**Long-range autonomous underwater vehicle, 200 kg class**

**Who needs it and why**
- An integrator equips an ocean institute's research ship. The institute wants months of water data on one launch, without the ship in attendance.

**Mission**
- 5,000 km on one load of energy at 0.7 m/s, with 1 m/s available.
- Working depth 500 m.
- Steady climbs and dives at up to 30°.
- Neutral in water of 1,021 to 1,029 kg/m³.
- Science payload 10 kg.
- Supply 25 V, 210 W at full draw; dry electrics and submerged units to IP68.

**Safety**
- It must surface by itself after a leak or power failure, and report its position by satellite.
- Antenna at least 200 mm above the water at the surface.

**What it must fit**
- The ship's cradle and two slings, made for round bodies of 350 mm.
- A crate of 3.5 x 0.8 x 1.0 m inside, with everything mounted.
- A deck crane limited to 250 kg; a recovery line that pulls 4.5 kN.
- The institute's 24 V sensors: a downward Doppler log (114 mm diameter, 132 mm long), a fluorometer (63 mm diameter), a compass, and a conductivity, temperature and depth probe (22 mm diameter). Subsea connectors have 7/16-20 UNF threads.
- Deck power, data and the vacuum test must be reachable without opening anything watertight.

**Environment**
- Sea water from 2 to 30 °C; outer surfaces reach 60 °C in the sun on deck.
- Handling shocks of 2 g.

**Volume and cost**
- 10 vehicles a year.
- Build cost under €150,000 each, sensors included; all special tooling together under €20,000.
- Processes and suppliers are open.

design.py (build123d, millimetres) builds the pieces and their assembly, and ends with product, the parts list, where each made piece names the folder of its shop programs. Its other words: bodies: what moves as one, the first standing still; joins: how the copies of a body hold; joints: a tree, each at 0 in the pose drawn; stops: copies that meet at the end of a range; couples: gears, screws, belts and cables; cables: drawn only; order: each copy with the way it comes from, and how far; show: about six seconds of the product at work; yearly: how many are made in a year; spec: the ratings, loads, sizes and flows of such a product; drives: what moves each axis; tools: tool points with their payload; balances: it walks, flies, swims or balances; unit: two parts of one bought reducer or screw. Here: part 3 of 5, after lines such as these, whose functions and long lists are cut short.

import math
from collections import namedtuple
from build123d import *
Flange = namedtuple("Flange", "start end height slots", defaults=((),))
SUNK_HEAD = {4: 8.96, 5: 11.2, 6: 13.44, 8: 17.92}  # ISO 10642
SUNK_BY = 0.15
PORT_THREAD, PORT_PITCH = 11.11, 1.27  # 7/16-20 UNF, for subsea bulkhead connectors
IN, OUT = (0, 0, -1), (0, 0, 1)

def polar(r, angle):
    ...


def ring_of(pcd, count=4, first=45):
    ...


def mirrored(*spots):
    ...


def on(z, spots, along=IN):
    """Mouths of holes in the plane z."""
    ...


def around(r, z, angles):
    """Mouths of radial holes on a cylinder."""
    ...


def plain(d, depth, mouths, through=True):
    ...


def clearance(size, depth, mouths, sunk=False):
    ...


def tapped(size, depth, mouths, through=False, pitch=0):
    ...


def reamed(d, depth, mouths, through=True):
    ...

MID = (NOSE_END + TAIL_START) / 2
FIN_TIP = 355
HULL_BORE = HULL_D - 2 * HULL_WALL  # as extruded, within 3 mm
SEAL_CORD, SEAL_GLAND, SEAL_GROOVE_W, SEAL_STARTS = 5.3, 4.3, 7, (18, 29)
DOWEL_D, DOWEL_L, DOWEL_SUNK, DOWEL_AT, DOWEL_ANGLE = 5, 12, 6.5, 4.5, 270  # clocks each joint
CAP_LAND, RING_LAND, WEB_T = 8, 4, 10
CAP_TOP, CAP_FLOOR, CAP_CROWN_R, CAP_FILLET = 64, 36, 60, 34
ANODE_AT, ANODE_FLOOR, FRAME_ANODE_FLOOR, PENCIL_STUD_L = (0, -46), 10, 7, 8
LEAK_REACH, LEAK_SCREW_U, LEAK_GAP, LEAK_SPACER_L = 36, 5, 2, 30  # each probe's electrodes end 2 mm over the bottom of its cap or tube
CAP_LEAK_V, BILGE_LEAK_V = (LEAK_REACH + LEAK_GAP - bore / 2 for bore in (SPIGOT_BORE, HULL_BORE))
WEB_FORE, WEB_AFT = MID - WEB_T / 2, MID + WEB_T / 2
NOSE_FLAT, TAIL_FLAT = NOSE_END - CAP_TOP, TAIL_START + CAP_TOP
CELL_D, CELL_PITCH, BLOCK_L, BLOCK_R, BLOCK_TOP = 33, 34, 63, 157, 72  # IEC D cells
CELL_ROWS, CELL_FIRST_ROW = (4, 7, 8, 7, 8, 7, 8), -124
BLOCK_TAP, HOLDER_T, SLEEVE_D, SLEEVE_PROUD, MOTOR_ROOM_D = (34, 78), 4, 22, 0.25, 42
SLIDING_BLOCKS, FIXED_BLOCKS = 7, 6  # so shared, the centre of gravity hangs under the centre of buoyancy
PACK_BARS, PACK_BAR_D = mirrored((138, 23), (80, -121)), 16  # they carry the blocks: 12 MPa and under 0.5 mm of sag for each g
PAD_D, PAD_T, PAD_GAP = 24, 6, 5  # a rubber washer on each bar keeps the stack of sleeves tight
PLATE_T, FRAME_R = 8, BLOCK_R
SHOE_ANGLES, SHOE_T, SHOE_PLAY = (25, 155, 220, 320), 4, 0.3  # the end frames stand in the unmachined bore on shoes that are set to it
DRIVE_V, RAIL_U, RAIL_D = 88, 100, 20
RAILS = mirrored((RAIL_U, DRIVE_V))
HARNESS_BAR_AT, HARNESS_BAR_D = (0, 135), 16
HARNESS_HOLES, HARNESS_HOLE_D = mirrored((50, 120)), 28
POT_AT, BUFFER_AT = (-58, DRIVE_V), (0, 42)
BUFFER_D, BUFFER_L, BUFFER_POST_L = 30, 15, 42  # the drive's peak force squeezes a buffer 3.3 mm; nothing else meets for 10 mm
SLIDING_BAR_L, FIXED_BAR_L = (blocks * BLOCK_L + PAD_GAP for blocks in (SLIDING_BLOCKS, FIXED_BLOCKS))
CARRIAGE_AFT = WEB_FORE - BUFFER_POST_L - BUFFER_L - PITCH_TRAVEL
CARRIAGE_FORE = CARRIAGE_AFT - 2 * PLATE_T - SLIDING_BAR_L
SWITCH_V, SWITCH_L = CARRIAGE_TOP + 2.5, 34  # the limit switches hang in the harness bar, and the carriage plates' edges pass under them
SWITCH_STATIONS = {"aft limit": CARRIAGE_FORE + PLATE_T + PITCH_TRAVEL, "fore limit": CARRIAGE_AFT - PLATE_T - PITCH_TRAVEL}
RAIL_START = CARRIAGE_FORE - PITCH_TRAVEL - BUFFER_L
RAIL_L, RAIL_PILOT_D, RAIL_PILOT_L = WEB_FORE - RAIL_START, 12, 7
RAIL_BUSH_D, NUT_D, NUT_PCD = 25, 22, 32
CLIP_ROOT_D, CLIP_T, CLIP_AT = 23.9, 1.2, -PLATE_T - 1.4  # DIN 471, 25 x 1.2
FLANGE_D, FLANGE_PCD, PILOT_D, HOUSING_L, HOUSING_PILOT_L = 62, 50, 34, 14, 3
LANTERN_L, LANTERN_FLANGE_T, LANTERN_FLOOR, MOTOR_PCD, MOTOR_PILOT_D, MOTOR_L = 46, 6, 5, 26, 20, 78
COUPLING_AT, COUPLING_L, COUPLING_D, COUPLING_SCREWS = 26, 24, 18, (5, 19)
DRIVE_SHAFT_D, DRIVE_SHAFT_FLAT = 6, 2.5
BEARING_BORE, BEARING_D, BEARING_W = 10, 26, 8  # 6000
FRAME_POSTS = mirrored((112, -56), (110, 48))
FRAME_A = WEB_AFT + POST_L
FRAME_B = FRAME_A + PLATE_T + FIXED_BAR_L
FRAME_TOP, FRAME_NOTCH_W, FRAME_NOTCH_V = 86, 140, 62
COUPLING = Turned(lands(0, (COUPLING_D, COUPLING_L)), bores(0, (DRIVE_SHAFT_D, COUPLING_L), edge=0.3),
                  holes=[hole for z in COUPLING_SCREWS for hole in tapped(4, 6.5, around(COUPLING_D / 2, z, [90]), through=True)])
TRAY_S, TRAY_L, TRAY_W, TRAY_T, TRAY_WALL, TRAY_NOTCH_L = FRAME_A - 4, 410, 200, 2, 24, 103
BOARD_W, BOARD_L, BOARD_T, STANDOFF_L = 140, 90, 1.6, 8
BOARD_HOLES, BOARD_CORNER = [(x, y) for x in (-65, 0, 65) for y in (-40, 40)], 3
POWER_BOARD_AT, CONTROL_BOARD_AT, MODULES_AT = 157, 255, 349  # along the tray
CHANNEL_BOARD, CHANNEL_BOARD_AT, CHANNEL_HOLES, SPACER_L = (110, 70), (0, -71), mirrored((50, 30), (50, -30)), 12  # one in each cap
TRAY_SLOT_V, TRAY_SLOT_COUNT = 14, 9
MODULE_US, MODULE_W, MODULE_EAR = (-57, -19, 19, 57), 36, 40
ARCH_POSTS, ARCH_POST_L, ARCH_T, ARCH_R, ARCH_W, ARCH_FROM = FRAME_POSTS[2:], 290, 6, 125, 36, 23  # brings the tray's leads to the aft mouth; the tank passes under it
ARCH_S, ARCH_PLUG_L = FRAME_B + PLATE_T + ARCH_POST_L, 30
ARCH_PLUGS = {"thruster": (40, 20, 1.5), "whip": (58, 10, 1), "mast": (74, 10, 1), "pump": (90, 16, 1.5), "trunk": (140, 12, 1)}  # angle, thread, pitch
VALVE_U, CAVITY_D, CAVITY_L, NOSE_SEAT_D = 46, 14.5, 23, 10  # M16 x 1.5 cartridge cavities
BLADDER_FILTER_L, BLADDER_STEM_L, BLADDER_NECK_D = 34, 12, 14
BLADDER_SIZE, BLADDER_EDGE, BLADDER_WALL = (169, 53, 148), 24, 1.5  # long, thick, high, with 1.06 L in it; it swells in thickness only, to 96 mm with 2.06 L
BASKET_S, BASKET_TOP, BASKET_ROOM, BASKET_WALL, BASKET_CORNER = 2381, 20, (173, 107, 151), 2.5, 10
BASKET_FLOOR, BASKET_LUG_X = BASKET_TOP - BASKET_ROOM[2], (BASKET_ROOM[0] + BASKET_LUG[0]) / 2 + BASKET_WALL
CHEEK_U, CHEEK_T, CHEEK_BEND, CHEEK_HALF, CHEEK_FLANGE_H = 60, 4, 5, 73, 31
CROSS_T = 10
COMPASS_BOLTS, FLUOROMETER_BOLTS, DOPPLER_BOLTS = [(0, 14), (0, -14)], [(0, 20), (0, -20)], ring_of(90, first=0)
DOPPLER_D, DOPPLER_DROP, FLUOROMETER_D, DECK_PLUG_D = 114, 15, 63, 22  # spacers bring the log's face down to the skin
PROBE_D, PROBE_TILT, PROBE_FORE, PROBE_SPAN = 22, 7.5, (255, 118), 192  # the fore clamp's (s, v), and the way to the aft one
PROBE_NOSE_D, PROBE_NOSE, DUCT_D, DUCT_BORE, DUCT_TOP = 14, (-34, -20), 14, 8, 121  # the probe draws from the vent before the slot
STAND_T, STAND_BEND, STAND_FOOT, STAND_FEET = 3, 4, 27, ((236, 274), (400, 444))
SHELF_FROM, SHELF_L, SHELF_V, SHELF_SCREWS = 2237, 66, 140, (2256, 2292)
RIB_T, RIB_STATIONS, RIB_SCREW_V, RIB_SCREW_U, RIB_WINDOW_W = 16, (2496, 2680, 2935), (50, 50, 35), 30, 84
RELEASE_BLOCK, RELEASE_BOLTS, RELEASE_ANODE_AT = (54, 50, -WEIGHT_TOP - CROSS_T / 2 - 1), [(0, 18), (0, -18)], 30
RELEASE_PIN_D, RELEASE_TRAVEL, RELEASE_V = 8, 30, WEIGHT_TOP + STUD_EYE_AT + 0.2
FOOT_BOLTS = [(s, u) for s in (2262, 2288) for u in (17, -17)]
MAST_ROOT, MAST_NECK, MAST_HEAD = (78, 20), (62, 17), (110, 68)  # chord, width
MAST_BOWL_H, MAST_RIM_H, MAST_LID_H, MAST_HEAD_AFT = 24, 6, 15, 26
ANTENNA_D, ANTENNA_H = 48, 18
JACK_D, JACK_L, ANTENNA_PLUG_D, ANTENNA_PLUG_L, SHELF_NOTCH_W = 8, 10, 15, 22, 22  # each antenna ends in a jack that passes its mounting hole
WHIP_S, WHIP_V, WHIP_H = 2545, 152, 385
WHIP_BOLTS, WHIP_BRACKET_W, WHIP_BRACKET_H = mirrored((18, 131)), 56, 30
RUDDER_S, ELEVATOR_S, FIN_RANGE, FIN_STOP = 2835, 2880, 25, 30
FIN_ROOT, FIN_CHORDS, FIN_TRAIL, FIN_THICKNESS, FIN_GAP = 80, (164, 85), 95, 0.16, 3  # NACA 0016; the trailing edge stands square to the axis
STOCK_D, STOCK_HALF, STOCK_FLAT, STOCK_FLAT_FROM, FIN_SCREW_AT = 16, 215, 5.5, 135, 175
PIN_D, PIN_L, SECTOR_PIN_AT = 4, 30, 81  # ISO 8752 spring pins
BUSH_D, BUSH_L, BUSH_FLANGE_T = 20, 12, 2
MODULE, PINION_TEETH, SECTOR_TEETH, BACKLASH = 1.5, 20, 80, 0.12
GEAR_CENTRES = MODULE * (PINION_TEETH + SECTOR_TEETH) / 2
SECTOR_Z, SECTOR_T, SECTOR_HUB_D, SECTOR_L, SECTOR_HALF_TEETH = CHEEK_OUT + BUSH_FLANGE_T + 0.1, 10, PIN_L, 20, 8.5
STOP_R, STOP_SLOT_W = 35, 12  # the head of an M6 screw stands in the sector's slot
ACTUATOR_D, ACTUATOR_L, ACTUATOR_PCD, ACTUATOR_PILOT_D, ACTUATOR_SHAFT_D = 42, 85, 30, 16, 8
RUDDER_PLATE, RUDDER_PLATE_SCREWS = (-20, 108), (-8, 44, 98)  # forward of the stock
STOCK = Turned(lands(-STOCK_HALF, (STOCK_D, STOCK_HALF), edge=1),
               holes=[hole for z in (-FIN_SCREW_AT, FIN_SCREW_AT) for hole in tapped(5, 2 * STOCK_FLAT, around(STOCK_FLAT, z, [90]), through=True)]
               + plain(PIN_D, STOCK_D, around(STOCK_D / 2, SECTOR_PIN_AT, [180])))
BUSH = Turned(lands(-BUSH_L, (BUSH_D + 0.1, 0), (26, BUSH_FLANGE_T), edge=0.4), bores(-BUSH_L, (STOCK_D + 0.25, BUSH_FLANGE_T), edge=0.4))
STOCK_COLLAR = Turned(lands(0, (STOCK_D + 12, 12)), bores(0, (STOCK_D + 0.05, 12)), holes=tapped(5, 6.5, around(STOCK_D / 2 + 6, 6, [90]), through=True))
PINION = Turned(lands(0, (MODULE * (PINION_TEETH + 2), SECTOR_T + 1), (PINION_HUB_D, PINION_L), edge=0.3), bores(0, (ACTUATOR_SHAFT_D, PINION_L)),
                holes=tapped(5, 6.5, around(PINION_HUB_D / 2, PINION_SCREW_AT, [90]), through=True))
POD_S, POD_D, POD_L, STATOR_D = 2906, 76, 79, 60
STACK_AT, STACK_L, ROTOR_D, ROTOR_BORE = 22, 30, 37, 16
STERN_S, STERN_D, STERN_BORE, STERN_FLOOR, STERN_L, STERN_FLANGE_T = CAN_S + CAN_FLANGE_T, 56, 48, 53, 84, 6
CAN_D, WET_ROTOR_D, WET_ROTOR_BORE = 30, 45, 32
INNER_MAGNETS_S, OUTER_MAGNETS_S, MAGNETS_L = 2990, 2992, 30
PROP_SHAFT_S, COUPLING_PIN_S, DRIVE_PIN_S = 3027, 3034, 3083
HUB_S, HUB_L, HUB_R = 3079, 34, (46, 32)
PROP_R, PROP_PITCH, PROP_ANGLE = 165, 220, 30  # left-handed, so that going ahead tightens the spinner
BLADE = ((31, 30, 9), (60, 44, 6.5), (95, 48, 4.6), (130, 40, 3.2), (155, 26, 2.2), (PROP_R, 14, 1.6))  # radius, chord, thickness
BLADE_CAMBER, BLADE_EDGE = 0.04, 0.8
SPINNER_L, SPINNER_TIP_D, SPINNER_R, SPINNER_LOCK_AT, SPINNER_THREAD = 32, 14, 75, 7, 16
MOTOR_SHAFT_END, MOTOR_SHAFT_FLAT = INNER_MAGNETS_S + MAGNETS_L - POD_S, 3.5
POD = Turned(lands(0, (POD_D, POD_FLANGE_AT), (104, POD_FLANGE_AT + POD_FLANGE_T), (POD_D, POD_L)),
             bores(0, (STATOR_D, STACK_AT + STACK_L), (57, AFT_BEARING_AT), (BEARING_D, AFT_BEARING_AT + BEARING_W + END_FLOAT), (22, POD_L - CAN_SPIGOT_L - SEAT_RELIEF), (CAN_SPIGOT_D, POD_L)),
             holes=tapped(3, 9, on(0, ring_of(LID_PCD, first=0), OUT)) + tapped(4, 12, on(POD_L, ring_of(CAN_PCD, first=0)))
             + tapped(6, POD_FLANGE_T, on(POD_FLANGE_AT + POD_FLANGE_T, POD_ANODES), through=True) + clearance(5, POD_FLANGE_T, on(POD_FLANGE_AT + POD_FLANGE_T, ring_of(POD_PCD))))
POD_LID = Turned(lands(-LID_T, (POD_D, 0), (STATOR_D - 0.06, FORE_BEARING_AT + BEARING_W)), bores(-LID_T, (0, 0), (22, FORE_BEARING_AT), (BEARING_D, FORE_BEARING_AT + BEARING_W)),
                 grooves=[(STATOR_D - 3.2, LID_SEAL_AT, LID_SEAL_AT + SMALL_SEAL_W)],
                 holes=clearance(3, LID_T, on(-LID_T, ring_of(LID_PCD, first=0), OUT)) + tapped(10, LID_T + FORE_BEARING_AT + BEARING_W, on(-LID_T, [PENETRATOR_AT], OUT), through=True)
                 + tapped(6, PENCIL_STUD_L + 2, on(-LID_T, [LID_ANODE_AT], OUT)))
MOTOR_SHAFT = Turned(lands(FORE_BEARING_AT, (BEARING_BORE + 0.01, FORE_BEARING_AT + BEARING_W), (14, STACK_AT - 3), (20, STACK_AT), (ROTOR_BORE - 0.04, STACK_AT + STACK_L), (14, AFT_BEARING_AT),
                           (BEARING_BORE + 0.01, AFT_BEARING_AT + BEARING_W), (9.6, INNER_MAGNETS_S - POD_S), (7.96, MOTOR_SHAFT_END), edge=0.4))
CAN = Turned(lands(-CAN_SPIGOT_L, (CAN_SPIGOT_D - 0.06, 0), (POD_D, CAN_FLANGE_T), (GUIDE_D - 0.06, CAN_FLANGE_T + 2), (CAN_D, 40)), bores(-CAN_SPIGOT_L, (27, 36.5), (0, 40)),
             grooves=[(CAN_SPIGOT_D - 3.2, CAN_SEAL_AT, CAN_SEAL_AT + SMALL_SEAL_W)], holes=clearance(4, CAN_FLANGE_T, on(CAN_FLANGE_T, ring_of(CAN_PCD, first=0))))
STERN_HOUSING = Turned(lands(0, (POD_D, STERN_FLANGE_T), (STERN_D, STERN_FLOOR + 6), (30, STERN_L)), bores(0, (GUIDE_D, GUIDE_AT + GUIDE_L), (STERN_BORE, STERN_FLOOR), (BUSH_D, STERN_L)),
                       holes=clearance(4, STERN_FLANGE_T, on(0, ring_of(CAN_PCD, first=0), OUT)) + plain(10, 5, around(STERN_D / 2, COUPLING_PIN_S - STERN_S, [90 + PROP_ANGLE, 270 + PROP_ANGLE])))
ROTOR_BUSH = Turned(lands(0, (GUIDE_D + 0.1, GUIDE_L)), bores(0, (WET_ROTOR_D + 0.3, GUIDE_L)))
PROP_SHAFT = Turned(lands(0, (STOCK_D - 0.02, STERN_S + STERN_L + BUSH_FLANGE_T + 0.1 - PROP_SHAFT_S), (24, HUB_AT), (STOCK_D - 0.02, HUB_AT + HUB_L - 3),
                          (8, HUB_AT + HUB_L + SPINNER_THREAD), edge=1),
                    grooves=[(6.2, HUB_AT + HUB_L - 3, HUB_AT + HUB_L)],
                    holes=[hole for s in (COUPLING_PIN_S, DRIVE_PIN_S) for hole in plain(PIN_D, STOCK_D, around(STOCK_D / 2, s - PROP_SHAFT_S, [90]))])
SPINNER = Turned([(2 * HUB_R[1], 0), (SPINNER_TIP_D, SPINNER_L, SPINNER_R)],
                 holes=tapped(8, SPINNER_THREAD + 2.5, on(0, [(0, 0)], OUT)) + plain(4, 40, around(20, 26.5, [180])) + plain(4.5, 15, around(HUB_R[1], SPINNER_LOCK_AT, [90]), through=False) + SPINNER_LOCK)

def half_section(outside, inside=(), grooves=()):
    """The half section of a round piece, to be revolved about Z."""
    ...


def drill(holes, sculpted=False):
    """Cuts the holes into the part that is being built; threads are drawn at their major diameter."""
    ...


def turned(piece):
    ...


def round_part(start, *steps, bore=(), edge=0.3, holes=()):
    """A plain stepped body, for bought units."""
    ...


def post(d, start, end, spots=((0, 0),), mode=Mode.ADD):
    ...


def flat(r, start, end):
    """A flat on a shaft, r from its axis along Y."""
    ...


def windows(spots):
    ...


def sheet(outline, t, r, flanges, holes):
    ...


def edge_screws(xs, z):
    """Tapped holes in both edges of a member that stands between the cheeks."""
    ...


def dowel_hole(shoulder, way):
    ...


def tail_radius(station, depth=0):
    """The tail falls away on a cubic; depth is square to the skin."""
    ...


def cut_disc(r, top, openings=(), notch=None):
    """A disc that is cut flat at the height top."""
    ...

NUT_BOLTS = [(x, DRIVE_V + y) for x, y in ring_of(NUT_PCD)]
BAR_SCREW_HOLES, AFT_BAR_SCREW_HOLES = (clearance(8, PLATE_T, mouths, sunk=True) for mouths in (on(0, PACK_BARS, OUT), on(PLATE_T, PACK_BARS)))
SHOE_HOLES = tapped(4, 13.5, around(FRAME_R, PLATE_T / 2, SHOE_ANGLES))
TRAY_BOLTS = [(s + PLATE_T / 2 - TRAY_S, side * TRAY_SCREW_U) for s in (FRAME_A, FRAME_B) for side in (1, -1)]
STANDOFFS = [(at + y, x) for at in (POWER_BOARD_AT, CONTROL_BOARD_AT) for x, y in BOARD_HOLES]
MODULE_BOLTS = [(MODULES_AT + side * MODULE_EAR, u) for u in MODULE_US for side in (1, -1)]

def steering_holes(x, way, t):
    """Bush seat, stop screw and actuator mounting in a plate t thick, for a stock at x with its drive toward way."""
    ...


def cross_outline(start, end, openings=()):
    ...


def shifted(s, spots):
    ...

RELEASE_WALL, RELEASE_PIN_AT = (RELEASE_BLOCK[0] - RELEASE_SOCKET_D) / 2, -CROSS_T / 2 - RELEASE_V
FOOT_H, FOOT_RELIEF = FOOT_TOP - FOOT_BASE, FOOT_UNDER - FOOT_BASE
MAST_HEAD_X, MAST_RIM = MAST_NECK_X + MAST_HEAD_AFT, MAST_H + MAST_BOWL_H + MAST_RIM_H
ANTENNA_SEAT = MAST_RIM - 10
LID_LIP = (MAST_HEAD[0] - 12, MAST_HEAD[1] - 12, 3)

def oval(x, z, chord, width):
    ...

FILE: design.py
def make_mast_lid():
    with BuildPart() as lid:
        loft([oval(0, MAST_LID_H * z, MAST_HEAD[0] - inset, MAST_HEAD[1] - inset) for z, inset in ((0, 0), (0.45, 3), (0.8, 12), (1, 28))])
        extrude(oval(0, 0, LID_LIP[0] + 0.4, LID_LIP[1] + 0.4), LID_LIP[2] + 0.2, mode=Mode.SUBTRACT)
        post(ANTENNA_D + 0.6, 0, ANTENNA_SEAT + ANTENNA_H - MAST_RIM + 0.5, mode=Mode.SUBTRACT)
    return lid.part


WHIP_REACH = WHIP_S - RIB_STATIONS[0] - RIB_T
WHIP_FLANGES = [Flange((STAND_BEND + STAND_T, WHIP_BRACKET_W / 2), (STAND_BEND + STAND_T, -WHIP_BRACKET_W / 2), WHIP_BRACKET_H)]
WHIP_HOLES = clearance(4, STAND_T, [((0, u, WHIP_V - v), (1, 0, 0)) for u, v in WHIP_BOLTS])


def whip_bracket_outline():
    with BuildSketch() as top:
        with Locations((STAND_BEND + STAND_T, 0)):
            Rectangle(WHIP_REACH + 10, WHIP_BRACKET_W, align=(Align.MIN, Align.CENTER))
        fillet(top.vertices().group_by(Axis.X)[-1], 16)
        windows([(WHIP_REACH, 0, 10.5)])
    return top.sketch


def make_whip_bracket():
    return sheet(whip_bracket_outline(), STAND_T, STAND_BEND, WHIP_FLANGES, WHIP_HOLES)


# ================================================================ steering gear

RUDDER_PLATE_HOLES = steering_holes(0, 1, CROSS_T)
RUDDER_PLATE_EDGE_HOLES = edge_screws(RUDDER_PLATE_SCREWS, CROSS_T / 2)
ACTUATOR_POCKET = (GEAR_CENTRES, 0, ACTUATOR_D + 1, CROSS_T - CHEEK_T)  # x, y, diameter, depth


def rudder_plate_outline():
    return cross_outline(*RUDDER_PLATE)


def make_rudder_plate():
    with BuildPart() as member:
        extrude(rudder_plate_outline(), CROSS_T)
        post(ACTUATOR_POCKET[2], 0, ACTUATOR_POCKET[3], [ACTUATOR_POCKET[:2]], Mode.SUBTRACT)
        drill(RUDDER_PLATE_HOLES + RUDDER_PLATE_EDGE_HOLES)
    return member.part


def make_fin_stock():
    with BuildPart() as stock:
        add(turned(STOCK))
        for r in (STOCK_FLAT, -STOCK_FLAT):
            flat(r, STOCK_FLAT_FROM, STOCK_HALF)
            flat(r, -STOCK_HALF, -STOCK_FLAT_FROM)
    return stock.part


def make_shaft_bush():
    return turned(BUSH)


def make_stock_collar():
    return turned(STOCK_COLLAR)


def tooth_gaps(teeth, angles):
    """The gaps between involute teeth of 20 degrees, centred on the angles."""
    pitch_r, pressure = MODULE * teeth / 2, math.radians(20)
    base, root, tip = pitch_r * math.cos(pressure), pitch_r - 1.25 * MODULE, pitch_r + MODULE + 0.3
    involute = lambda r: math.tan(a := math.acos(min(base / r, 1))) - a
    half = lambda r: math.degrees((math.pi * MODULE / 2 + BACKLASH) / (2 * pitch_r) + involute(r) - involute(pitch_r))
    low = max(base, root)
    radii = [low + (tip - low) * k / 5 for k in range(6)]
    with BuildSketch() as gaps:
        for angle in angles:
            with BuildLine():
                flanks = [Spline(*[polar(r, angle + side * half(r)) for r in radii]) for side in (1, -1)]
                Line(flanks[0] @ 1, flanks[1] @ 1)
                Polyline(flanks[0] @ 0, *[polar(root, angle + side * half(low)) for side in (1, -1) if root < low], flanks[1] @ 0)
            make_face()
    return gaps.sketch


def make_pinion():
    with BuildPart() as pinion:
        add(turned(PINION))
        extrude(tooth_gaps(PINION_TEETH, [k * 360 / PINION_TEETH for k in range(PINION_TEETH)]), SECTOR_T + 1, mode=Mode.SUBTRACT)
    return pinion.part


SECTOR_TIP_R, SECTOR_ANGLE = MODULE * (SECTOR_TEETH + 2) / 2, SECTOR_HALF_TEETH * 360 / SECTOR_TEETH
SECTOR_HOLES = reamed(STOCK_D + 0.05, SECTOR_L, on(SECTOR_L, [(0, 0)]))
SECTOR_PIN_HOLE = plain(PIN_D, SECTOR_HUB_D, around(SECTOR_HUB_D / 2, SECTOR_PIN_AT - SECTOR_Z, [180]))


def sector_outline():
    heel = 105
    with BuildSketch() as fan:
        with BuildLine():
            rim = CenterArc((0, 0), SECTOR_TIP_R, -SECTOR_ANGLE, 2 * SECTOR_ANGLE)
            hub = CenterArc((0, 0), SECTOR_HUB_D / 2 + 2, heel, 360 - 2 * heel)
            Polyline(rim @ 1, polar(SECTOR_TIP_R - 8, SECTOR_ANGLE), hub @ 0)
            Polyline(rim @ 0, polar(SECTOR_TIP_R - 8, -SECTOR_ANGLE), hub @ 1)
        make_face()
    return fan.sketch


def make_sector():
    with BuildPart() as sector:
        extrude(sector_outline(), SECTOR_T)
        post(SECTOR_HUB_D, 0, SECTOR_L)
        count = int(SECTOR_HALF_TEETH + 0.5)
        extrude(tooth_gaps(SECTOR_TEETH, [(k + 0.5) * 360 / SECTOR_TEETH for k in range(-count, count)]), SECTOR_T, mode=Mode.SUBTRACT)
        with BuildSketch():
            with BuildLine(mode=Mode.PRIVATE):
                swing = CenterArc((0, 0), STOP_R, -FIN_STOP, 2 * FIN_STOP)
            SlotArc(swing, STOP_SLOT_W)
        extrude(amount=SECTOR_T, mode=Mode.SUBTRACT)
        drill(SECTOR_HOLES + SECTOR_PIN_HOLE)
    return sector.part


FOIL_STATIONS = [(1 - math.cos(math.pi * k / 12)) / 2 for k in range(13)]


def half_thickness(x):
    """Of a four-digit section that is 1 thick, at the share x of its chord."""
    return 5 * (0.2969 * x ** 0.5 - 0.126 * x - 0.3516 * x ** 2 + 0.2843 * x ** 3 - 0.1036 * x ** 4)


def foil(z, chord, thickness, trail=FIN_TRAIL):
    """A symmetric four-digit section with a blunt trailing edge."""
    half = [(trail - chord * (1 - x), thickness * chord * half_thickness(x) + 0.7 * x) for x in FOIL_STATIONS]
    with BuildSketch(Plane.XY.offset(z)) as section:
        with BuildLine():
            side = Spline(*half[:0:-1], *[(x, -y) for x, y in half])
            Line(side @ 1, side @ 0)
        make_face()
    return section.sketch


FIN_SIDE, FIN_PLAY = 11, 0.3  # half the fin's thickness at its screw, and the socket's clearance
FIN_SCREW_HOLE = clearance(5, FIN_SIDE - STOCK_FLAT, around(FIN_SIDE, FIN_SCREW_AT, [90]), sunk=True)


def fin(station):
    """An all-moving fin: X runs aft from its stock, Z outward from the vehicle's axis."""
    xs = (-80, -20, 40, FIN_TRAIL + 10)
    with BuildPart() as blade:
        loft([foil(FIN_ROOT, FIN_CHORDS[0], FIN_THICKNESS), foil(FIN_TIP - 6, FIN_CHORDS[1], FIN_THICKNESS), foil(FIN_TIP, FIN_CHORDS[1] - 10, FIN_THICKNESS / 2, FIN_TRAIL - 3)], ruled=True)
        with BuildSketch(Plane.XZ):
            with BuildLine():
                root = Spline(*[(x, tail_radius(station + x) + FIN_GAP) for x in xs])
                Polyline(root @ 1, (xs[-1], 0), (xs[0], 0), root @ 0)
            make_face()
        extrude(amount=30, both=True, mode=Mode.SUBTRACT)
        post(STOCK_D + FIN_PLAY, 0, STOCK_FLAT_FROM + 1, mode=Mode.SUBTRACT)
        with BuildSketch():
            Circle((STOCK_D + FIN_PLAY) / 2)
            with Locations((0, STOCK_FLAT)):
                Rectangle(2 * STOCK_D, 2 * STOCK_FLAT + FIN_PLAY, align=(Align.CENTER, Align.MAX), mode=Mode.INTERSECT)
        extrude(amount=STOCK_HALF + 2, mode=Mode.SUBTRACT)
        drill(FIN_SCREW_HOLE, sculpted=True)
    return blade.part


def make_rudder():
    return fin(RUDDER_S)


def make_elevator():
    return fin(ELEVATOR_S)


# ================================================================ thruster

def make_motor_pod():
    return turned(POD)


def make_pod_lid():
    return turned(POD_LID)


def make_motor_shaft():
    with BuildPart() as shaft:
        add(turned(MOTOR_SHAFT))
        flat(MOTOR_SHAFT_FLAT, INNER_MAGNETS_S - POD_S, MOTOR_SHAFT_END)
    return shaft.part


def make_barrier_can():
    return turned(CAN)

def make_stern_housing():
    return turned(STERN_HOUSING)


def make_rotor_bush():
    return turned(ROTOR_BUSH)


def make_propeller_shaft():
    return turned(PROP_SHAFT)


def make_spinner():
    base, tip = (HUB_R[1], 0), (SPINNER_TIP_D / 2, SPINNER_L)
    with BuildPart() as spinner:
        with BuildSketch(Plane.XZ):
            with BuildLine():
                RadiusArc(base, tip, -SPINNER_R)
                Polyline(tip, (0, SPINNER_L), (0, 0), base)
            make_face()
        revolve(axis=Axis.Z)
        drill(SPINNER.holes)
    return spinner.part


def blade_section(side, r, chord, thickness):
    """A cambered four-digit section, set to the pitch, with its back toward the nose."""
    angle = -math.degrees(math.atan(PROP_PITCH / (2 * math.pi * r)))
    face, back = ([Vector(chord * (0.5 - x), way * (thickness * half_thickness(x) + BLADE_EDGE / 2 * x) - 4 * BLADE_CAMBER * chord * x * (1 - x)).rotate(Axis.Z, angle)
                   for x in FOIL_STATIONS] for way in (1, -1))
    skin = Edge.make_spline(face[:0:-1] + back, parameters=list(range(2 * len(back) - 1)))
    trailing_edge = Edge.make_line(back[-1], face[-1])
    with BuildSketch(Plane((side * r, 0, HUB_L / 2), x_dir=(0, side, 0), z_dir=(side, 0, 0))) as section:
        add(Face(Wire([skin, trailing_edge])))
    return section.sketch


def make_propeller():
    with BuildPart() as screw:
        Cone(*HUB_R, HUB_L, align=(Align.CENTER, Align.CENTER, Align.MIN), rotation=(0, 0, 90))
        for side in (1, -1):
            loft([blade_section(side, *row) for row in BLADE])
        post(STOCK_D + 0.3, 0, HUB_L, mode=Mode.SUBTRACT)
        Box(PIN_D + 0.3, PIN_L + 1, DRIVE_PIN_S - HUB_S + PIN_D / 2 + 0.3, align=(Align.CENTER, Align.CENTER, Align.MIN), mode=Mode.SUBTRACT)
    return screw.part


# ================================================================ standard parts

def socket(across, top, depth):
    with BuildSketch(Plane.XY.offset(top)) as key:
        RegularPolygon(across / 2, 6, major_radius=False)
    extrude(key.sketch, -depth, mode=Mode.SUBTRACT)


def hexagon(across, start, end):
    with BuildSketch(Plane.XY.offset(start)) as flats:
        RegularPolygon(across / 2, 6, major_radius=False)
    extrude(flats.sketch, end - start)


def cap_screw(d, length):
    head, key = {3: (5.5, 2.5), 4: (7, 3), 5: (8.5, 4), 6: (10, 5)}[d]
    with BuildPart() as screw:
        revolve(half_section([(0.76 * d, -length), (d, 0.12 * d - length), (d, 0), (head, 0), (head, 0.9 * d), (0.9 * head, d)]), Axis.Z)
        socket(key, d, 0.55 * d)
    return screw.part


def sunk_screw(d, length):
    head = SUNK_HEAD[d]
    with BuildPart() as screw:
        revolve(half_section([(0.8 * d, -length), (d, 0.1 * d - length), (d, (d - head) / 2), (head, 0)]), Axis.Z)
        socket({4: 2.5, 5: 3, 6: 4, 8: 5}[d], 0, 0.44 * d)
    return screw.part


def button_screw(d, length):
    with BuildPart() as screw:
        revolve(half_section([(0.76 * d, -length), (d, 0.12 * d - length), (d, 0), (1.9 * d, 0), (1.9 * d, 0.08 * d), (1.72 * d, 0.22 * d), (0.78 * d, 0.55 * d)]), Axis.Z)
        socket({4: 2.5}[d], 0.55 * d, 0.35 * d)
    return screw.part


def set_screw(d, length):
    with BuildPart() as screw:
        revolve(half_section([(0.76 * d, -length), (d, 0.12 * d - length), (d, 0)]), Axis.Z)
        socket(d / 2, 0, 0.39 * length)
    return screw.part


def nut(d, across, high, collar=0):
    with BuildPart() as body:
        hexagon(across, 0, high)
        if collar:
            post(0.94 * across, high, high + collar)
        post(d, 0, high + collar, mode=Mode.SUBTRACT)
    return body.part


def sleeve(bore, outside, start, end):
    return round_part(start, (outside, end), bore=[(bore, end)], edge=0)


def clinch_nut(d, shank, body, high):
    return round_part(-0.9, (shank, 0), (body, high), bore=[(d, high)], edge=0)


def spring_pin(d, length):
    return round_part(0, (d, length), bore=[(0.6 * d, length)], edge=d / 10)


def make_circlip():
    with BuildPart() as clip:
        with BuildSketch():
            with Locations((0, 0.5)):
                Circle(CLIP_ROOT_D / 2 + 2.5)
            Rectangle(11, CLIP_ROOT_D / 2 + 4.4, align=(Align.CENTER, Align.MIN))
            Circle(CLIP_ROOT_D / 2, mode=Mode.SUBTRACT)
            Rectangle(2, CLIP_ROOT_D, align=(Align.CENTER, Align.MIN), mode=Mode.SUBTRACT)
            windows([(*eye, 2) for eye in mirrored((3.2, CLIP_ROOT_D / 2 + 2))])
        extrude(amount=CLIP_T)
    return clip.part


def grommet(panel):
    return round_part(-2, (HARNESS_HOLE_D + 4, 0), (HARNESS_HOLE_D, panel), (HARNESS_HOLE_D + 4, panel + 2), bore=[(HARNESS_HOLE_D - 6, panel + 2)], edge=0.8)


def studding(d, length):
    return round_part(-length, (d, 0), edge=0.6)


def o_ring(mean_d, cord):
    with BuildPart() as ring:
        Torus(mean_d / 2, cord / 2)
    return ring.part



def make_cell_block():
    """49 lithium D cells, 7 in series by 7, sunk in two holders, with a tap for the bus. Four sleeves join the holders, ride on the bars and take all end load."""
    row_pitch = CELL_PITCH * math.sin(math.radians(60))
    cells = [((k - (count - 1) / 2) * CELL_PITCH, CELL_FIRST_ROW + row * row_pitch) for row, count in enumerate(CELL_ROWS) for k in range(count)]
    holder = cut_disc(BLOCK_R, BLOCK_TOP, [(0, DRIVE_V, MOTOR_ROOM_D)])
    with BuildPart() as block:
        for start in (SLEEVE_PROUD, BLOCK_L - SLEEVE_PROUD - HOLDER_T):
            extrude(Plane.XY.offset(start) * holder, HOLDER_T)
        post(CELL_D, 1, BLOCK_L - 1, cells)
        post(SLEEVE_D, 0, BLOCK_L, PACK_BARS)
        post(PACK_BAR_D + 0.5, 0, BLOCK_L, PACK_BARS, Mode.SUBTRACT)
        with Locations((BLOCK_TAP[0], BLOCK_TAP[1] - 4, BLOCK_L / 2)):
            Box(16, 20, 24)
        post(7, 1, BLOCK_L - 1, [BLOCK_TAP], Mode.SUBTRACT)
    return block.part


def make_gearmotor():
    return round_part(-2, (MOTOR_PILOT_D - 0.05, 0), (32, MOTOR_L), bore=[(DRIVE_SHAFT_D + 0.1, 10), (0, MOTOR_L)], holes=MOTOR_HOLES)


MOTOR_HOLES = tapped(3, 6, on(0, ring_of(MOTOR_PCD), OUT))


def flatted(r, start, end, *profile, bore=()):
    with BuildPart() as shaft:
        add(round_part(*profile, bore=bore))
        flat(r, start, end)
    return shaft.part


def make_gearmotor_shaft():
    return flatted(DRIVE_SHAFT_FLAT, -21, -8, -21, (DRIVE_SHAFT_D - 0.02, 9.9))


SCREW_JOURNAL, SHAFT_END = 2 * BEARING_W - HOUSING_PILOT_L, COUPLING_AT + COUPLING_L / 2 - 1


def make_lead_screw():
    return flatted(DRIVE_SHAFT_FLAT, COUPLING_AT, SHAFT_END, -182, (12, -12), (14, -HOUSING_PILOT_L), (BEARING_BORE + 0.01, SCREW_JOURNAL), (10, SCREW_JOURNAL + 11), (DRIVE_SHAFT_D - 0.02, SHAFT_END))


NUT_HOLES = tapped(4, 8, on(8, ring_of(NUT_PCD)), through=True)


def make_lead_nut():
    return round_part(-22, (NUT_D, 0), (42, 8), bore=[(12.1, 8)], holes=NUT_HOLES)


def make_lock_nut():
    with BuildPart() as locknut:
        post(14, 0, 3)
        hexagon(16, 3, 9)
        post(10, 0, 9, mode=Mode.SUBTRACT)
    return locknut.part


def make_potentiometer():
    return round_part(-WEB_T, (10, 0), (18, 125), bore=[(6.2, 110), (0, 125)])


def make_potentiometer_rod():
    return round_part(-15, (4, 0), (6, 157))


def make_buffer():
    return round_part(-PLATE_T, (8, 0), (BUFFER_D, BUFFER_L), edge=0.5)


LEAK_SCREWS = mirrored((LEAK_SCREW_U, 0))


def make_leak_probe():
    """A card with two electrodes at its lower end; slots set it to the bore."""
    with BuildPart() as probe:
        with BuildSketch():
            with Locations((0, -LEAK_REACH)):
                RectangleRounded(18, LEAK_REACH + 5, 3, align=(Align.CENTER, Align.MIN))
            with Locations(*LEAK_SCREWS):
                SlotCenterToCenter(3, 3.2, rotation=90, mode=Mode.SUBTRACT)
        extrude(amount=BOARD_T)
    return probe.part


def make_frame_shoe():
    return round_part(-12, (4, 0), (10, SHOE_T), edge=1)


def spacer(length):
    with BuildPart() as pillar:
        hexagon(5.5, 0, length)
        post(3, -6, 0)
        post(3, length - 8, length, mode=Mode.SUBTRACT)
    return pillar.part


def make_module():
    with BuildPart() as module:
        with BuildSketch():
            RectangleRounded(2 * MODULE_EAR + 10, MODULE_W, 4)
            windows([(side * MODULE_EAR, 0, 3.4) for side in (1, -1)])
        extrude(amount=2)
        Box(2 * MODULE_EAR - 12, MODULE_W, 20, align=(Align.CENTER, Align.CENTER, Align.MIN))
    return module.part


PUMP_BOLT_HOLES = clearance(5, HOUSING_L, on(HOUSING_L, ring_of(FLANGE_PCD)))
CARTRIDGE_NOSE = [(NOSE_SEAT_D - 0.05, -CAVITY_L + 1), (11, -10)]


def make_pump():
    return round_part(-28, *CARTRIDGE_NOSE, (CAVITY_D - 0.1, 0), (FLANGE_D, HOUSING_L), (PILOT_D - 0.06, HOUSING_L + 2), bore=[(0, 2), (DRIVE_SHAFT_D + 0.1, HOUSING_L + 2)], holes=PUMP_BOLT_HOLES)


def make_pump_shaft():
    return flatted(DRIVE_SHAFT_FLAT, COUPLING_AT, SHAFT_END, 2.1, (DRIVE_SHAFT_D - 0.02, SHAFT_END))


def cartridge_valve(d, length):
    with BuildPart() as valve:
        add(round_part(-28, *CARTRIDGE_NOSE, (16, 0), (d - 8, 9), (d, length)))
        hexagon(19, 0, 8)
    return valve.part


def screwed_fitting(thread, depth, across, *steps, bore=0):
    """A threaded stem, a hexagon and a round body."""
    with BuildPart() as fitting:
        add(round_part(-depth, (thread, 0), (across - 2, 6), *steps))
        hexagon(across, 0, 6)
        if bore:
            post(bore, -depth, 100, mode=Mode.SUBTRACT)
    return fitting.part


PLUG_L = 46


def make_connector():
    return screwed_fitting(PORT_THREAD, 16, 16, (13, 10), (18, 34), (10, PLUG_L))


def elbow_fitting(d):
    """A port fitting whose mouth looks along -Y."""
    with BuildPart() as fitting:
        add(screwed_fitting(PORT_THREAD, 16, 19, (20, 26)))
        with Locations(Plane((0, 0, 16), z_dir=(0, -1, 0))):
            post(12, 0, 16)
            post(d, 16, 40)
    return fitting.part


def arch_plug(name):
    d = ARCH_PLUGS[name][1]
    return screwed_fitting(d, ARCH_T + 4, d + 4, (d + 2, ARCH_PLUG_L - 8), (0.6 * d, ARCH_PLUG_L))


def make_bladder_filter():
    with BuildPart() as housing:
        add(screwed_fitting(PORT_THREAD, 14, 22, (22, BLADDER_FILTER_L), bore=6))
        post(PORT_THREAD, BLADDER_FILTER_L - BLADDER_STEM_L - 2, BLADDER_FILTER_L, mode=Mode.SUBTRACT)
    return housing.part


def pillow(inset):
    length, thickness, height = (side - 2 * inset for side in BLADDER_SIZE)
    with BuildPart() as bag:
        Box(thickness, height, length)
        fillet(bag.edges(), BLADDER_EDGE - inset)
    return bag.part


def make_bladder():
    """A flat bag that stands on the basket's floor, with its neck at the top."""
    middle = BASKET_S - TAIL_FLAT - BLADDER_FILTER_L
    centre, neck = (0, BASKET_FLOOR + BLADDER_SIZE[2] / 2, middle), middle - BLADDER_SIZE[0] / 2 + BLADDER_EDGE / 2
    with BuildPart() as bladder:
        add(screwed_fitting(PORT_THREAD, BLADDER_STEM_L, 17, (BLADDER_NECK_D, neck)))
        with Locations(centre):
            add(pillow(0))
            add(pillow(BLADDER_WALL), mode=Mode.SUBTRACT)
        post(6, -BLADDER_STEM_L, neck, mode=Mode.SUBTRACT)
    return bladder.part


DOPPLER_HOLES, FLUOROMETER_HOLES, COMPASS_HOLES = (tapped(5, 12, on(0, spots, OUT)) for spots in (DOPPLER_BOLTS, FLUOROMETER_BOLTS, COMPASS_BOLTS))
DOPPLER_L, FLUOROMETER_L, COMPASS_L, SENSOR_PLUG_L = 132, 105, 44, 30


def make_doppler_log():
    with BuildPart() as log:
        revolve(half_section([(14, -SENSOR_PLUG_L), (14, 0), (DOPPLER_D - 2, 0), (DOPPLER_D, 1), (DOPPLER_D, DOPPLER_L - 17), (40, DOPPLER_L)]), Axis.Z)
        for x, y in ring_of(76):
            with Locations(Plane((x, y, DOPPLER_L - 10.5), z_dir=(x, y, 83))):
                post(32, 0, 10, mode=Mode.SUBTRACT)
        drill(DOPPLER_HOLES)
    return log.part


def make_fluorometer():
    return round_part(-SENSOR_PLUG_L, (14, 0), (FLUOROMETER_D, FLUOROMETER_L), bore=[(0, FLUOROMETER_L - 1), (44, FLUOROMETER_L)], holes=FLUOROMETER_HOLES, edge=1)


def make_compass():
    return round_part(0, (48, COMPASS_L), (12, COMPASS_L + 14), holes=COMPASS_HOLES, edge=1)


PROBE_TAIL = PROBE_SPAN + 44


def make_probe():
    return round_part(PROBE_NOSE[0], (PROBE_NOSE_D, PROBE_NOSE[1]), (PROBE_D, 70), (16, 130), (PROBE_D, PROBE_SPAN + 26), (12, PROBE_TAIL), bore=[(7, 60), (0, PROBE_TAIL)], edge=1)


RELEASE_L, RELEASE_PLUG = 95, (22, 85)  # from its axis, and from its face


def make_release_actuator():
    with BuildPart() as actuator:
        add(round_part(-12, (12, 0), (28, RELEASE_L), bore=[(RELEASE_PIN_D + 0.1, RELEASE_TRAVEL + 12), (0, RELEASE_L)]))
        with Locations(Plane((0, 0, RELEASE_PLUG[1]), z_dir=(1, 0, 0))):
            post(10, 0, RELEASE_PLUG[0])
    return actuator.part


def make_release_pin():
    return round_part(RELEASE_WALL - RELEASE_BLOCK[0] - 6, (RELEASE_PIN_D, 12), edge=1)


def make_anode():
    with BuildPart() as anode:
        with BuildSketch():
            with Locations(((FOOT_BOLTS[0][0] + FOOT_BOLTS[2][0]) / 2 - SHELF_FROM, 0)):
                RectangleRounded(52, 52, 8)
            windows([(x, y, 5.5) for x, y in shifted(-SHELF_FROM, FOOT_BOLTS)])
        extrude(amount=8)
    return anode.part


SOCKET_L, SOCKET_STEM, WHIP_STUD_L = FOOT_H + 2, 8, 12


def make_mast_socket():
    return round_part(-SOCKET_L - JACK_L, (JACK_D, -SOCKET_L), (10, 0), (6.9, SOCKET_STEM))


def make_whip():
    return round_part(-WHIP_STUD_L - JACK_L, (JACK_D, -WHIP_STUD_L), (10, 0), (21, 58), (10, 180), (3, WHIP_H), edge=1)


def make_antenna_plug():
    return round_part(0, (ANTENNA_PLUG_D, 15), (7, ANTENNA_PLUG_L), bore=[(JACK_D, JACK_L + 1), (0, ANTENNA_PLUG_L)])


ACTUATOR_HOLES = tapped(4, 8, on(0, ring_of(ACTUATOR_PCD)))
ACTUATOR_PLUG = (36, 20)  # from its axis, and behind its face


def make_fin_actuator():
    with BuildPart() as actuator:
        add(round_part(-ACTUATOR_L, (ACTUATOR_D, 0), (ACTUATOR_PILOT_D - 0.1, 3), bore=[(0, -12), (ACTUATOR_SHAFT_D + 0.1, 3)], holes=ACTUATOR_HOLES))
        with Locations(Plane((0, 0, -ACTUATOR_PLUG[1]), z_dir=(1, 0, 0))):
            post(12, 15, ACTUATOR_PLUG[0])
    return actuator.part


def make_actuator_shaft():
    return flatted(ACTUATOR_SHAFT_D / 2 - 0.5, 12, 25, -11.9, (ACTUATOR_SHAFT_D - 0.02, 25))


def make_stator():
    """An 18-slot stack with its end windings."""
    with BuildPart() as stator:
        post(STATOR_D - 0.06, 0, STACK_L)
        post(55, -6, STACK_L + 6)
        post(ROTOR_D + 1, 0, STACK_L, mode=Mode.SUBTRACT)
        for start in (-6, STACK_L):
            post(ROTOR_D + 4, start, start + 6, mode=Mode.SUBTRACT)
        with BuildSketch():
            with PolarLocations(ROTOR_D / 2 + 1, 18):
                Rectangle(4, 1.5)
        extrude(amount=STACK_L, mode=Mode.SUBTRACT)
    return stator.part


def make_inner_magnets():
    with BuildPart() as rotor:
        post(26, 0, MAGNETS_L)
        with BuildSketch():
            Circle(4)
            with Locations((0, MOTOR_SHAFT_FLAT + 0.03)):
                Rectangle(8, 4, align=(Align.CENTER, Align.MIN), mode=Mode.SUBTRACT)
        extrude(amount=MAGNETS_L, mode=Mode.SUBTRACT)
    return rotor.part


def make_outer_magnets():
    end, floor = STERN_S + STERN_FLOOR - BUSH_FLANGE_T - 0.1 - OUTER_MAGNETS_S, PROP_SHAFT_S - 1 - OUTER_MAGNETS_S
    return round_part(0, (WET_ROTOR_D, floor + 3), (PIN_L, end), bore=[(WET_ROTOR_BORE, floor), (STOCK_D, end)], holes=plain(PIN_D, PIN_L, around(PIN_L / 2, COUPLING_PIN_S - OUTER_MAGNETS_S, [90])))


# ================================================================ places and order of assembly

VEHICLE = Plane((0, 0, FIN_TIP), x_dir=(-1, 0, 0), z_dir=(0, 1, 0))
AFT, FORE, UP, DOWN, STARBOARD, PORT = (0, 0, 1), (0, 0, -1), (0, 1, 0), (0, -1, 0), (1, 0, 0), (-1, 0, 0)
FLIP = Rot(0, 180, 0)
PLACES, BODIES, JOINS = {}, {"hull": []}, []


def at(u=0, v=0, s=0, z=AFT, x=None):
    """A place on the vehicle, with a piece's Z and X turned as given."""
    return VEHICLE.location * Plane((u, v, s), x_dir=x or {AFT: STARBOARD, FORE: PORT}.get(z, AFT), z_dir=z).location


def point(u=0, v=0, s=0):
    return [round(c, 3) for c in VEHICLE.from_local_coords((u, v, s))]


def heading(place, way=(0, 0, 1)):
    return [round(c, 5) for c in (place * Pos(*way)).position - place.position]


def seats(place, holes, lift=0):
    """Where screws sit in the holes of a placed piece."""
    return [place * Plane(hole.at, z_dir=-Vector(hole.along)).offset(lift - SUNK_BY * bool(hole.sink)).location for hole in holes]


def spots(place, z, points, turn=Rot(0, 0, 0)):
    return [place * Pos(x, y, z) * turn for x, y in points]


def copy_of(piece, place, body="hull"):
    PLACES.setdefault(piece, []).append(place)
    BODIES.setdefault(body, []).append(name := f"{piece}-{len(PLACES[piece])}")
    return name


def fit(steps, piece, places, travel=40, way=(0, 0, 1), body="hull", join=None):
    """Adds copies of a piece, and the steps that bring each in from its own direction way."""
    names = []
    for place in places if isinstance(places, list) else [places]:
        names.append(copy_of(piece, place, body))
        step = {"put": [names[-1]], "from": heading(place, way), "travel": travel}
        if len(names) > 1 and steps[-1]["from"] == step["from"]:
            steps[-1]["put"] += step["put"]
        else:
            steps.append(step)
        if join:
            JOINS.append([names[-1], *join])
    return names if isinstance(places, list) else names[0]


def fit_unit(steps, parts, travel, way):
    """A bought unit goes in as one: parts are (piece, place, body)."""
    names = [copy_of(*part) for part in parts]
    steps.append({"put": names, "from": heading(parts[0][1], way), "travel": travel})
    return names


def fit_group(steps, name, group, way, travel):
    steps += [{"group": name, "steps": group}, {"put": ["@" + name], "from": heading(at(), way), "travel": travel}]


def fit_seals(steps, piece, places, carrier=None):
    # O-rings are stretched over the lands and grip the roots of their grooves
    names = [copy_of(piece, place, body) for place, body in places]
    steps += [{"put": [name], "in_place": "opened"} for name in names]
    JOINS.extend([name, carrier, "press"] for name in names if carrier)


def fit_bearing(steps, place, body, way, travel=30):
    return fit_unit(steps, [("Bearing outer ring", place, "hull"), ("Bearing inner ring", place, body)], travel, way)


def fit_motor(steps, base, motor, body):
    """Coupling, lantern and gearmotor on a flange that stands at base."""
    fit(steps, "Coupling", base * Pos(0, 0, COUPLING_AT), 30, body=body)
    group, lantern = [], base * Pos(0, 0, HOUSING_L)
    fit(group, "Motor lantern", lantern)
    face = lantern * Pos(0, 0, LANTERN_L)
    fit_unit(group, [(motor, face, "hull"), (motor + " shaft", face, body)], 40, OUT)
    fit(group, "Cap screw M3x10", spots(face, -LANTERN_FLOOR, ring_of(MOTOR_PCD), FLIP), 50)
    steps += [{"group": motor, "steps": group}, {"put": ["@" + motor], "from": heading(base), "travel": 50}]
    fit(steps, "Cap screw M5x30", spots(lantern, LANTERN_FLANGE_T, ring_of(FLANGE_PCD)), 130)
    fit(steps, "Set screw M4x6", seats(base * Pos(0, 0, COUPLING_AT), COUPLING.holes, DRIVE_SHAFT_FLAT + 6 - COUPLING_D / 2), 25, body=body)


def hull_seals(shoulder):
    return [(shoulder * Pos(0, 0, -start - SEAL_GROOVE_W / 2), "hull") for start in SEAL_STARTS]


def fit_dowel(steps, shoulder, carrier):
    fit(steps, "Dowel", seats(shoulder, dowel_hole(0, -1), -DOWEL_SUNK), 20, join=(carrier, "press"))


def fit_shoes(steps, frame):
    fit(steps, "Frame shoe", seats(frame, SHOE_HOLES, HULL_BORE / 2 - SHOE_PLAY - SHOE_T - FRAME_R), 20)


def fit_leak_probe(steps, place):
    fit(steps, "Leak probe", place)
    fit(steps, "Cap screw M3x6", spots(place, BOARD_T, LEAK_SCREWS))


def fit_anode(steps, place):
    fit(steps, "Frame anode", place)
    fit(steps, "Cap screw M6x16", place * Pos(0, 0, FRAME_ANODE_FLOOR))


def build_pitch_drive(steps):
    ring, drive, rail_frame = at(s=MID), at(0, DRIVE_V, WEB_AFT), at(s=RAIL_START - PLATE_T)
    web = fit(steps, "Joint ring", ring)
    for shoulder in (at(s=MID - RING_LAND / 2), at(s=MID + RING_LAND / 2, z=FORE)):
        fit_seals(steps, "Hull seal", hull_seals(shoulder), web)
        fit_dowel(steps, shoulder, web)
    housing = []
    fit(housing, "Screw housing", drive)
    rings = [fit_bearing(housing, drive * Pos(0, 0, z - HOUSING_PILOT_L), "lead screw", IN)[1] for z in (BEARING_W, 0)]
    fit_group(steps, "thrust bearing", housing, AFT, 60)
    screw, _ = fit_unit(steps, [("Lead screw", drive, "lead screw"), ("Lead nut", at(0, DRIVE_V, CARRIAGE_AFT), "pitch mass")], 100, IN)
    JOINS.extend([inner, screw, "press"] for inner in rings)
    fit(steps, "Lock nut", drive * Pos(0, 0, SCREW_JOURNAL), body="lead screw")
    fit_motor(steps, drive, "Pitch motor", "lead screw")
    fit_unit(steps, [("Potentiometer", at(*POT_AT, WEB_AFT), "hull"), ("Potentiometer rod", at(*POT_AT, CARRIAGE_AFT), "pitch mass")], 130, OUT)
    fit(steps, "Web grommet", spots(at(s=WEB_FORE), 0, HARNESS_HOLES), 20)
    fit(steps, "Buffer post", at(*BUFFER_AT, WEB_FORE, FORE))
    fit(steps, "Buffer", at(*BUFFER_AT, WEB_FORE - BUFFER_POST_L, FORE))
    fit(steps, "Rail", spots(at(s=RAIL_START), 0, RAILS), way=IN)
    bar = []
    fit(bar, "Harness bar", at(*HARNESS_BAR_AT, RAIL_START))
    fit(bar, "Limit switch", [at(0, SWITCH_V, s, UP) for s in SWITCH_STATIONS.values()])
    fit(bar, "Thin nut M8x1", [at(0, HARNESS_BAR_AT[1] - HARNESS_BAR_D / 2, s, DOWN) for s in SWITCH_STATIONS.values()])
    fit_group(steps, "switch bar", bar, FORE, 60)
    fit_rail_screws(steps, at(s=WEB_AFT))
    build_fixed_pack(steps)
    build_carriage(steps)
    frame = []
    fit(frame, "Rail frame", rail_frame)
    fit(frame, "Frame grommet", spots(rail_frame, 0, HARNESS_HOLES), 20)
    fit(frame, "Buffer", at(*BUFFER_AT, RAIL_START))
    fit_leak_probe(frame, at(0, BILGE_LEAK_V, RAIL_START - PLATE_T, FORE))
    fit_shoes(frame, rail_frame)
    fit_group(steps, "rail frame", frame, FORE, 40)
    fit_rail_screws(steps, at(s=RAIL_START - PLATE_T, z=FORE))


def fit_rail_screws(steps, face):
    fit(steps, "Thick washer M6", spots(face, 0, RAILS))
    fit(steps, "Cap screw M6x20", spots(face, 3, RAILS) + spots(face, 0, [HARNESS_BAR_AT]))


def build_fixed_pack(steps):
    pack, end, fore, aft = [], [], at(s=FRAME_A), at(s=FRAME_B + PLATE_T, z=FORE)
    fit(pack, "Pack frame", fore)
    fit(pack, "Frame post", spots(at(s=WEB_AFT), 0, FRAME_POSTS), way=IN)
    fit(pack, "Sunk screw M6x20", spots(fore, PLATE_T - SUNK_BY, FRAME_POSTS))
    fit(pack, "Fixed pack bar", spots(fore, PLATE_T, PACK_BARS))
    fit(pack, "Sunk screw M8x25", seats(fore, BAR_SCREW_HOLES))
    for k in range(FIXED_BLOCKS):
        fit(pack, "Cell block", at(s=FRAME_A + PLATE_T + k * BLOCK_L), FIXED_BAR_L - k * BLOCK_L + 10)
    fit(pack, "Pack washer", spots(aft, PLATE_T + PAD_GAP / 2, PACK_BARS), way=IN)
    fit(end, "Pack frame", aft)
    fit(end, "Arch post", spots(aft * FLIP, 0, ARCH_POSTS))
    fit(end, "Sunk screw M6x20", spots(aft, PLATE_T - SUNK_BY, ARCH_POSTS))
    fit_shoes(end, aft)
    fit_group(pack, "aft frame", end, AFT, 40)
    fit(pack, "Sunk screw M8x25", seats(aft, BAR_SCREW_HOLES))
    fit_leak_probe(pack, at(0, BILGE_LEAK_V, FRAME_B + PLATE_T))
    build_tray(pack)
    build_arch(pack)
    fit_group(steps, "fixed pack", pack, AFT, 200)
    fit(steps, "Cap screw M6x20", spots(at(s=WEB_FORE, z=FORE), 0, FRAME_POSTS), 50)


def build_arch(steps):
    group, arch = [], at(s=ARCH_S)
    fit(group, "Plug arch", arch)
    for piece, name in (("Thruster plug", "thruster"), ("Coax plug", "whip"), ("Coax plug", "mast"), ("Pump plug", "pump"), ("Trunk plug", "trunk")):
        fit(group, piece, spots(arch, ARCH_T, [polar(ARCH_R, ARCH_PLUGS[name][0])]))
    fit_group(steps, "arch", group, AFT, 40)
    fit(steps, "Cap screw M6x20", spots(arch, ARCH_T, ARCH_POSTS))


MAIN_SWITCH = (FRAME_TOP + TRAY_SLOT_V, TRAY_S + TRAY_L / 2)  # a magnet held to the starboard side works it through the hull


def build_tray(steps):
    group, tray = [], at(0, FRAME_TOP, TRAY_S, UP)
    deck = fit(group, "Tray", tray)
    fit(group, "Standoff", spots(tray, 0, STANDOFFS), 20, IN, join=(deck, "press"))
    fit(group, "Clinch nut M3", spots(tray, 0, MODULE_BOLTS, FLIP), 20, join=(deck, "press"))
    fit(group, "Magnetic switch", at(TRAY_W / 2, *MAIN_SWITCH, STARBOARD))
    fit(group, "Thin nut M8x1", at(TRAY_W / 2 - TRAY_T, *MAIN_SWITCH, PORT), 15)
    for name, x in (("Power board", POWER_BOARD_AT), ("Control board", CONTROL_BOARD_AT)):
        place = tray * Pos(x, 0, STANDOFF_L) * Rot(0, 0, 90)
        fit(group, name, place)
        fit(group, "Cap screw M3x6", spots(place, BOARD_T, BOARD_HOLES))
    for name, u in zip(("Thruster driver", "Mission computer", "Satellite modem", "Pump driver"), MODULE_US):
        fit(group, name, tray * Pos(MODULES_AT, u, TRAY_T))
    fit(group, "Cap screw M3x6", spots(tray, TRAY_T + 2, MODULE_BOLTS))
    fit_group(steps, "tray", group, UP, 60)
    fit(steps, "Cap screw M4x10", spots(tray, TRAY_T, TRAY_BOLTS))


def fit_rail_bushes(steps, places, end):
    fit(steps, "Rail bush", places, body="pitch mass", join=(end, "press"))
    steps += [{"put": [copy_of("Circlip", place * Pos(0, 0, CLIP_AT), "pitch mass")], "in_place": "opened"} for place in places]


def build_carriage(steps):
    body, aft, fore = "pitch mass", at(s=CARRIAGE_AFT - PLATE_T), at(s=CARRIAGE_FORE)
    group = []
    end = fit(group, "Carriage aft plate", aft, body=body)
    fit_rail_bushes(group, spots(aft, PLATE_T, RAILS), end)
    fit(group, "Sliding pack bar", spots(fore, PLATE_T, PACK_BARS), way=IN, body=body)
    fit(group, "Sunk screw M8x25", seats(aft, AFT_BAR_SCREW_HOLES), body=body)
    fit_group(steps, "carriage aft end", group, FORE, RAIL_L)
    fit(steps, "Cap screw M4x16", spots(aft, 0, NUT_BOLTS, FLIP), body=body)
    fit(steps, "Lock nut M4", spots(aft, 0, [POT_AT], FLIP), body=body)
    for k in range(SLIDING_BLOCKS):
        s = CARRIAGE_AFT - PLATE_T - (k + 1) * BLOCK_L
        fit(steps, "Cell block", at(s=s), s + BLOCK_L + 20 - RAIL_START, IN, body)
    fit(steps, "Pack washer", spots(fore, PLATE_T + PAD_GAP / 2, PACK_BARS), way=IN, body=body)
    group = []
    end = fit(group, "Carriage fore plate", fore, body=body)
    fit_rail_bushes(group, spots(fore, 0, RAILS, FLIP), end)
    fit_group(steps, "carriage fore end", group, FORE, 110)
    fit(steps, "Sunk screw M8x25", seats(fore, BAR_SCREW_HOLES), body=body)

def build_cap(cap, ports, fittings):
    """An end cap with its seals, port fittings, anode, channel board and leak probe."""
    group, shoulder, floor = [], cap * Pos(0, 0, -CAP_LAND), cap * Pos(*CHANNEL_BOARD_AT, CAP_FLOOR) * FLIP
    dome = fit(group, "End cap", cap)
    fit_seals(group, "Hull seal", hull_seals(shoulder), dome)
    fit_dowel(group, shoulder, dome)
    for piece, names in fittings.items():
        fit(group, piece, [ports[name] for name in names])
    # The anode sits on bare metal; the joint screws, in bare countersinks and threads, bond caps, tubes and ring to it
    fit(group, "Hull anode", spots(cap, CAP_TOP, [ANODE_AT]))
    fit(group, "Cap screw M6x20", spots(cap, CAP_TOP + ANODE_FLOOR, [ANODE_AT]))
    fit(group, "Board spacer", spots(floor, 0, CHANNEL_HOLES))
    fit(group, "Channel board", floor * Pos(0, 0, SPACER_L))
    fit(group, "Cap screw M3x6", spots(floor, SPACER_L + BOARD_T, CHANNEL_HOLES))
    bottom = cap * Pos(0, CAP_LEAK_V, CAP_FLOOR) * FLIP
    fit(group, "Probe spacer", spots(bottom, 0, LEAK_SCREWS))
    fit_leak_probe(group, bottom * Pos(0, 0, LEAK_SPACER_L))
    return group
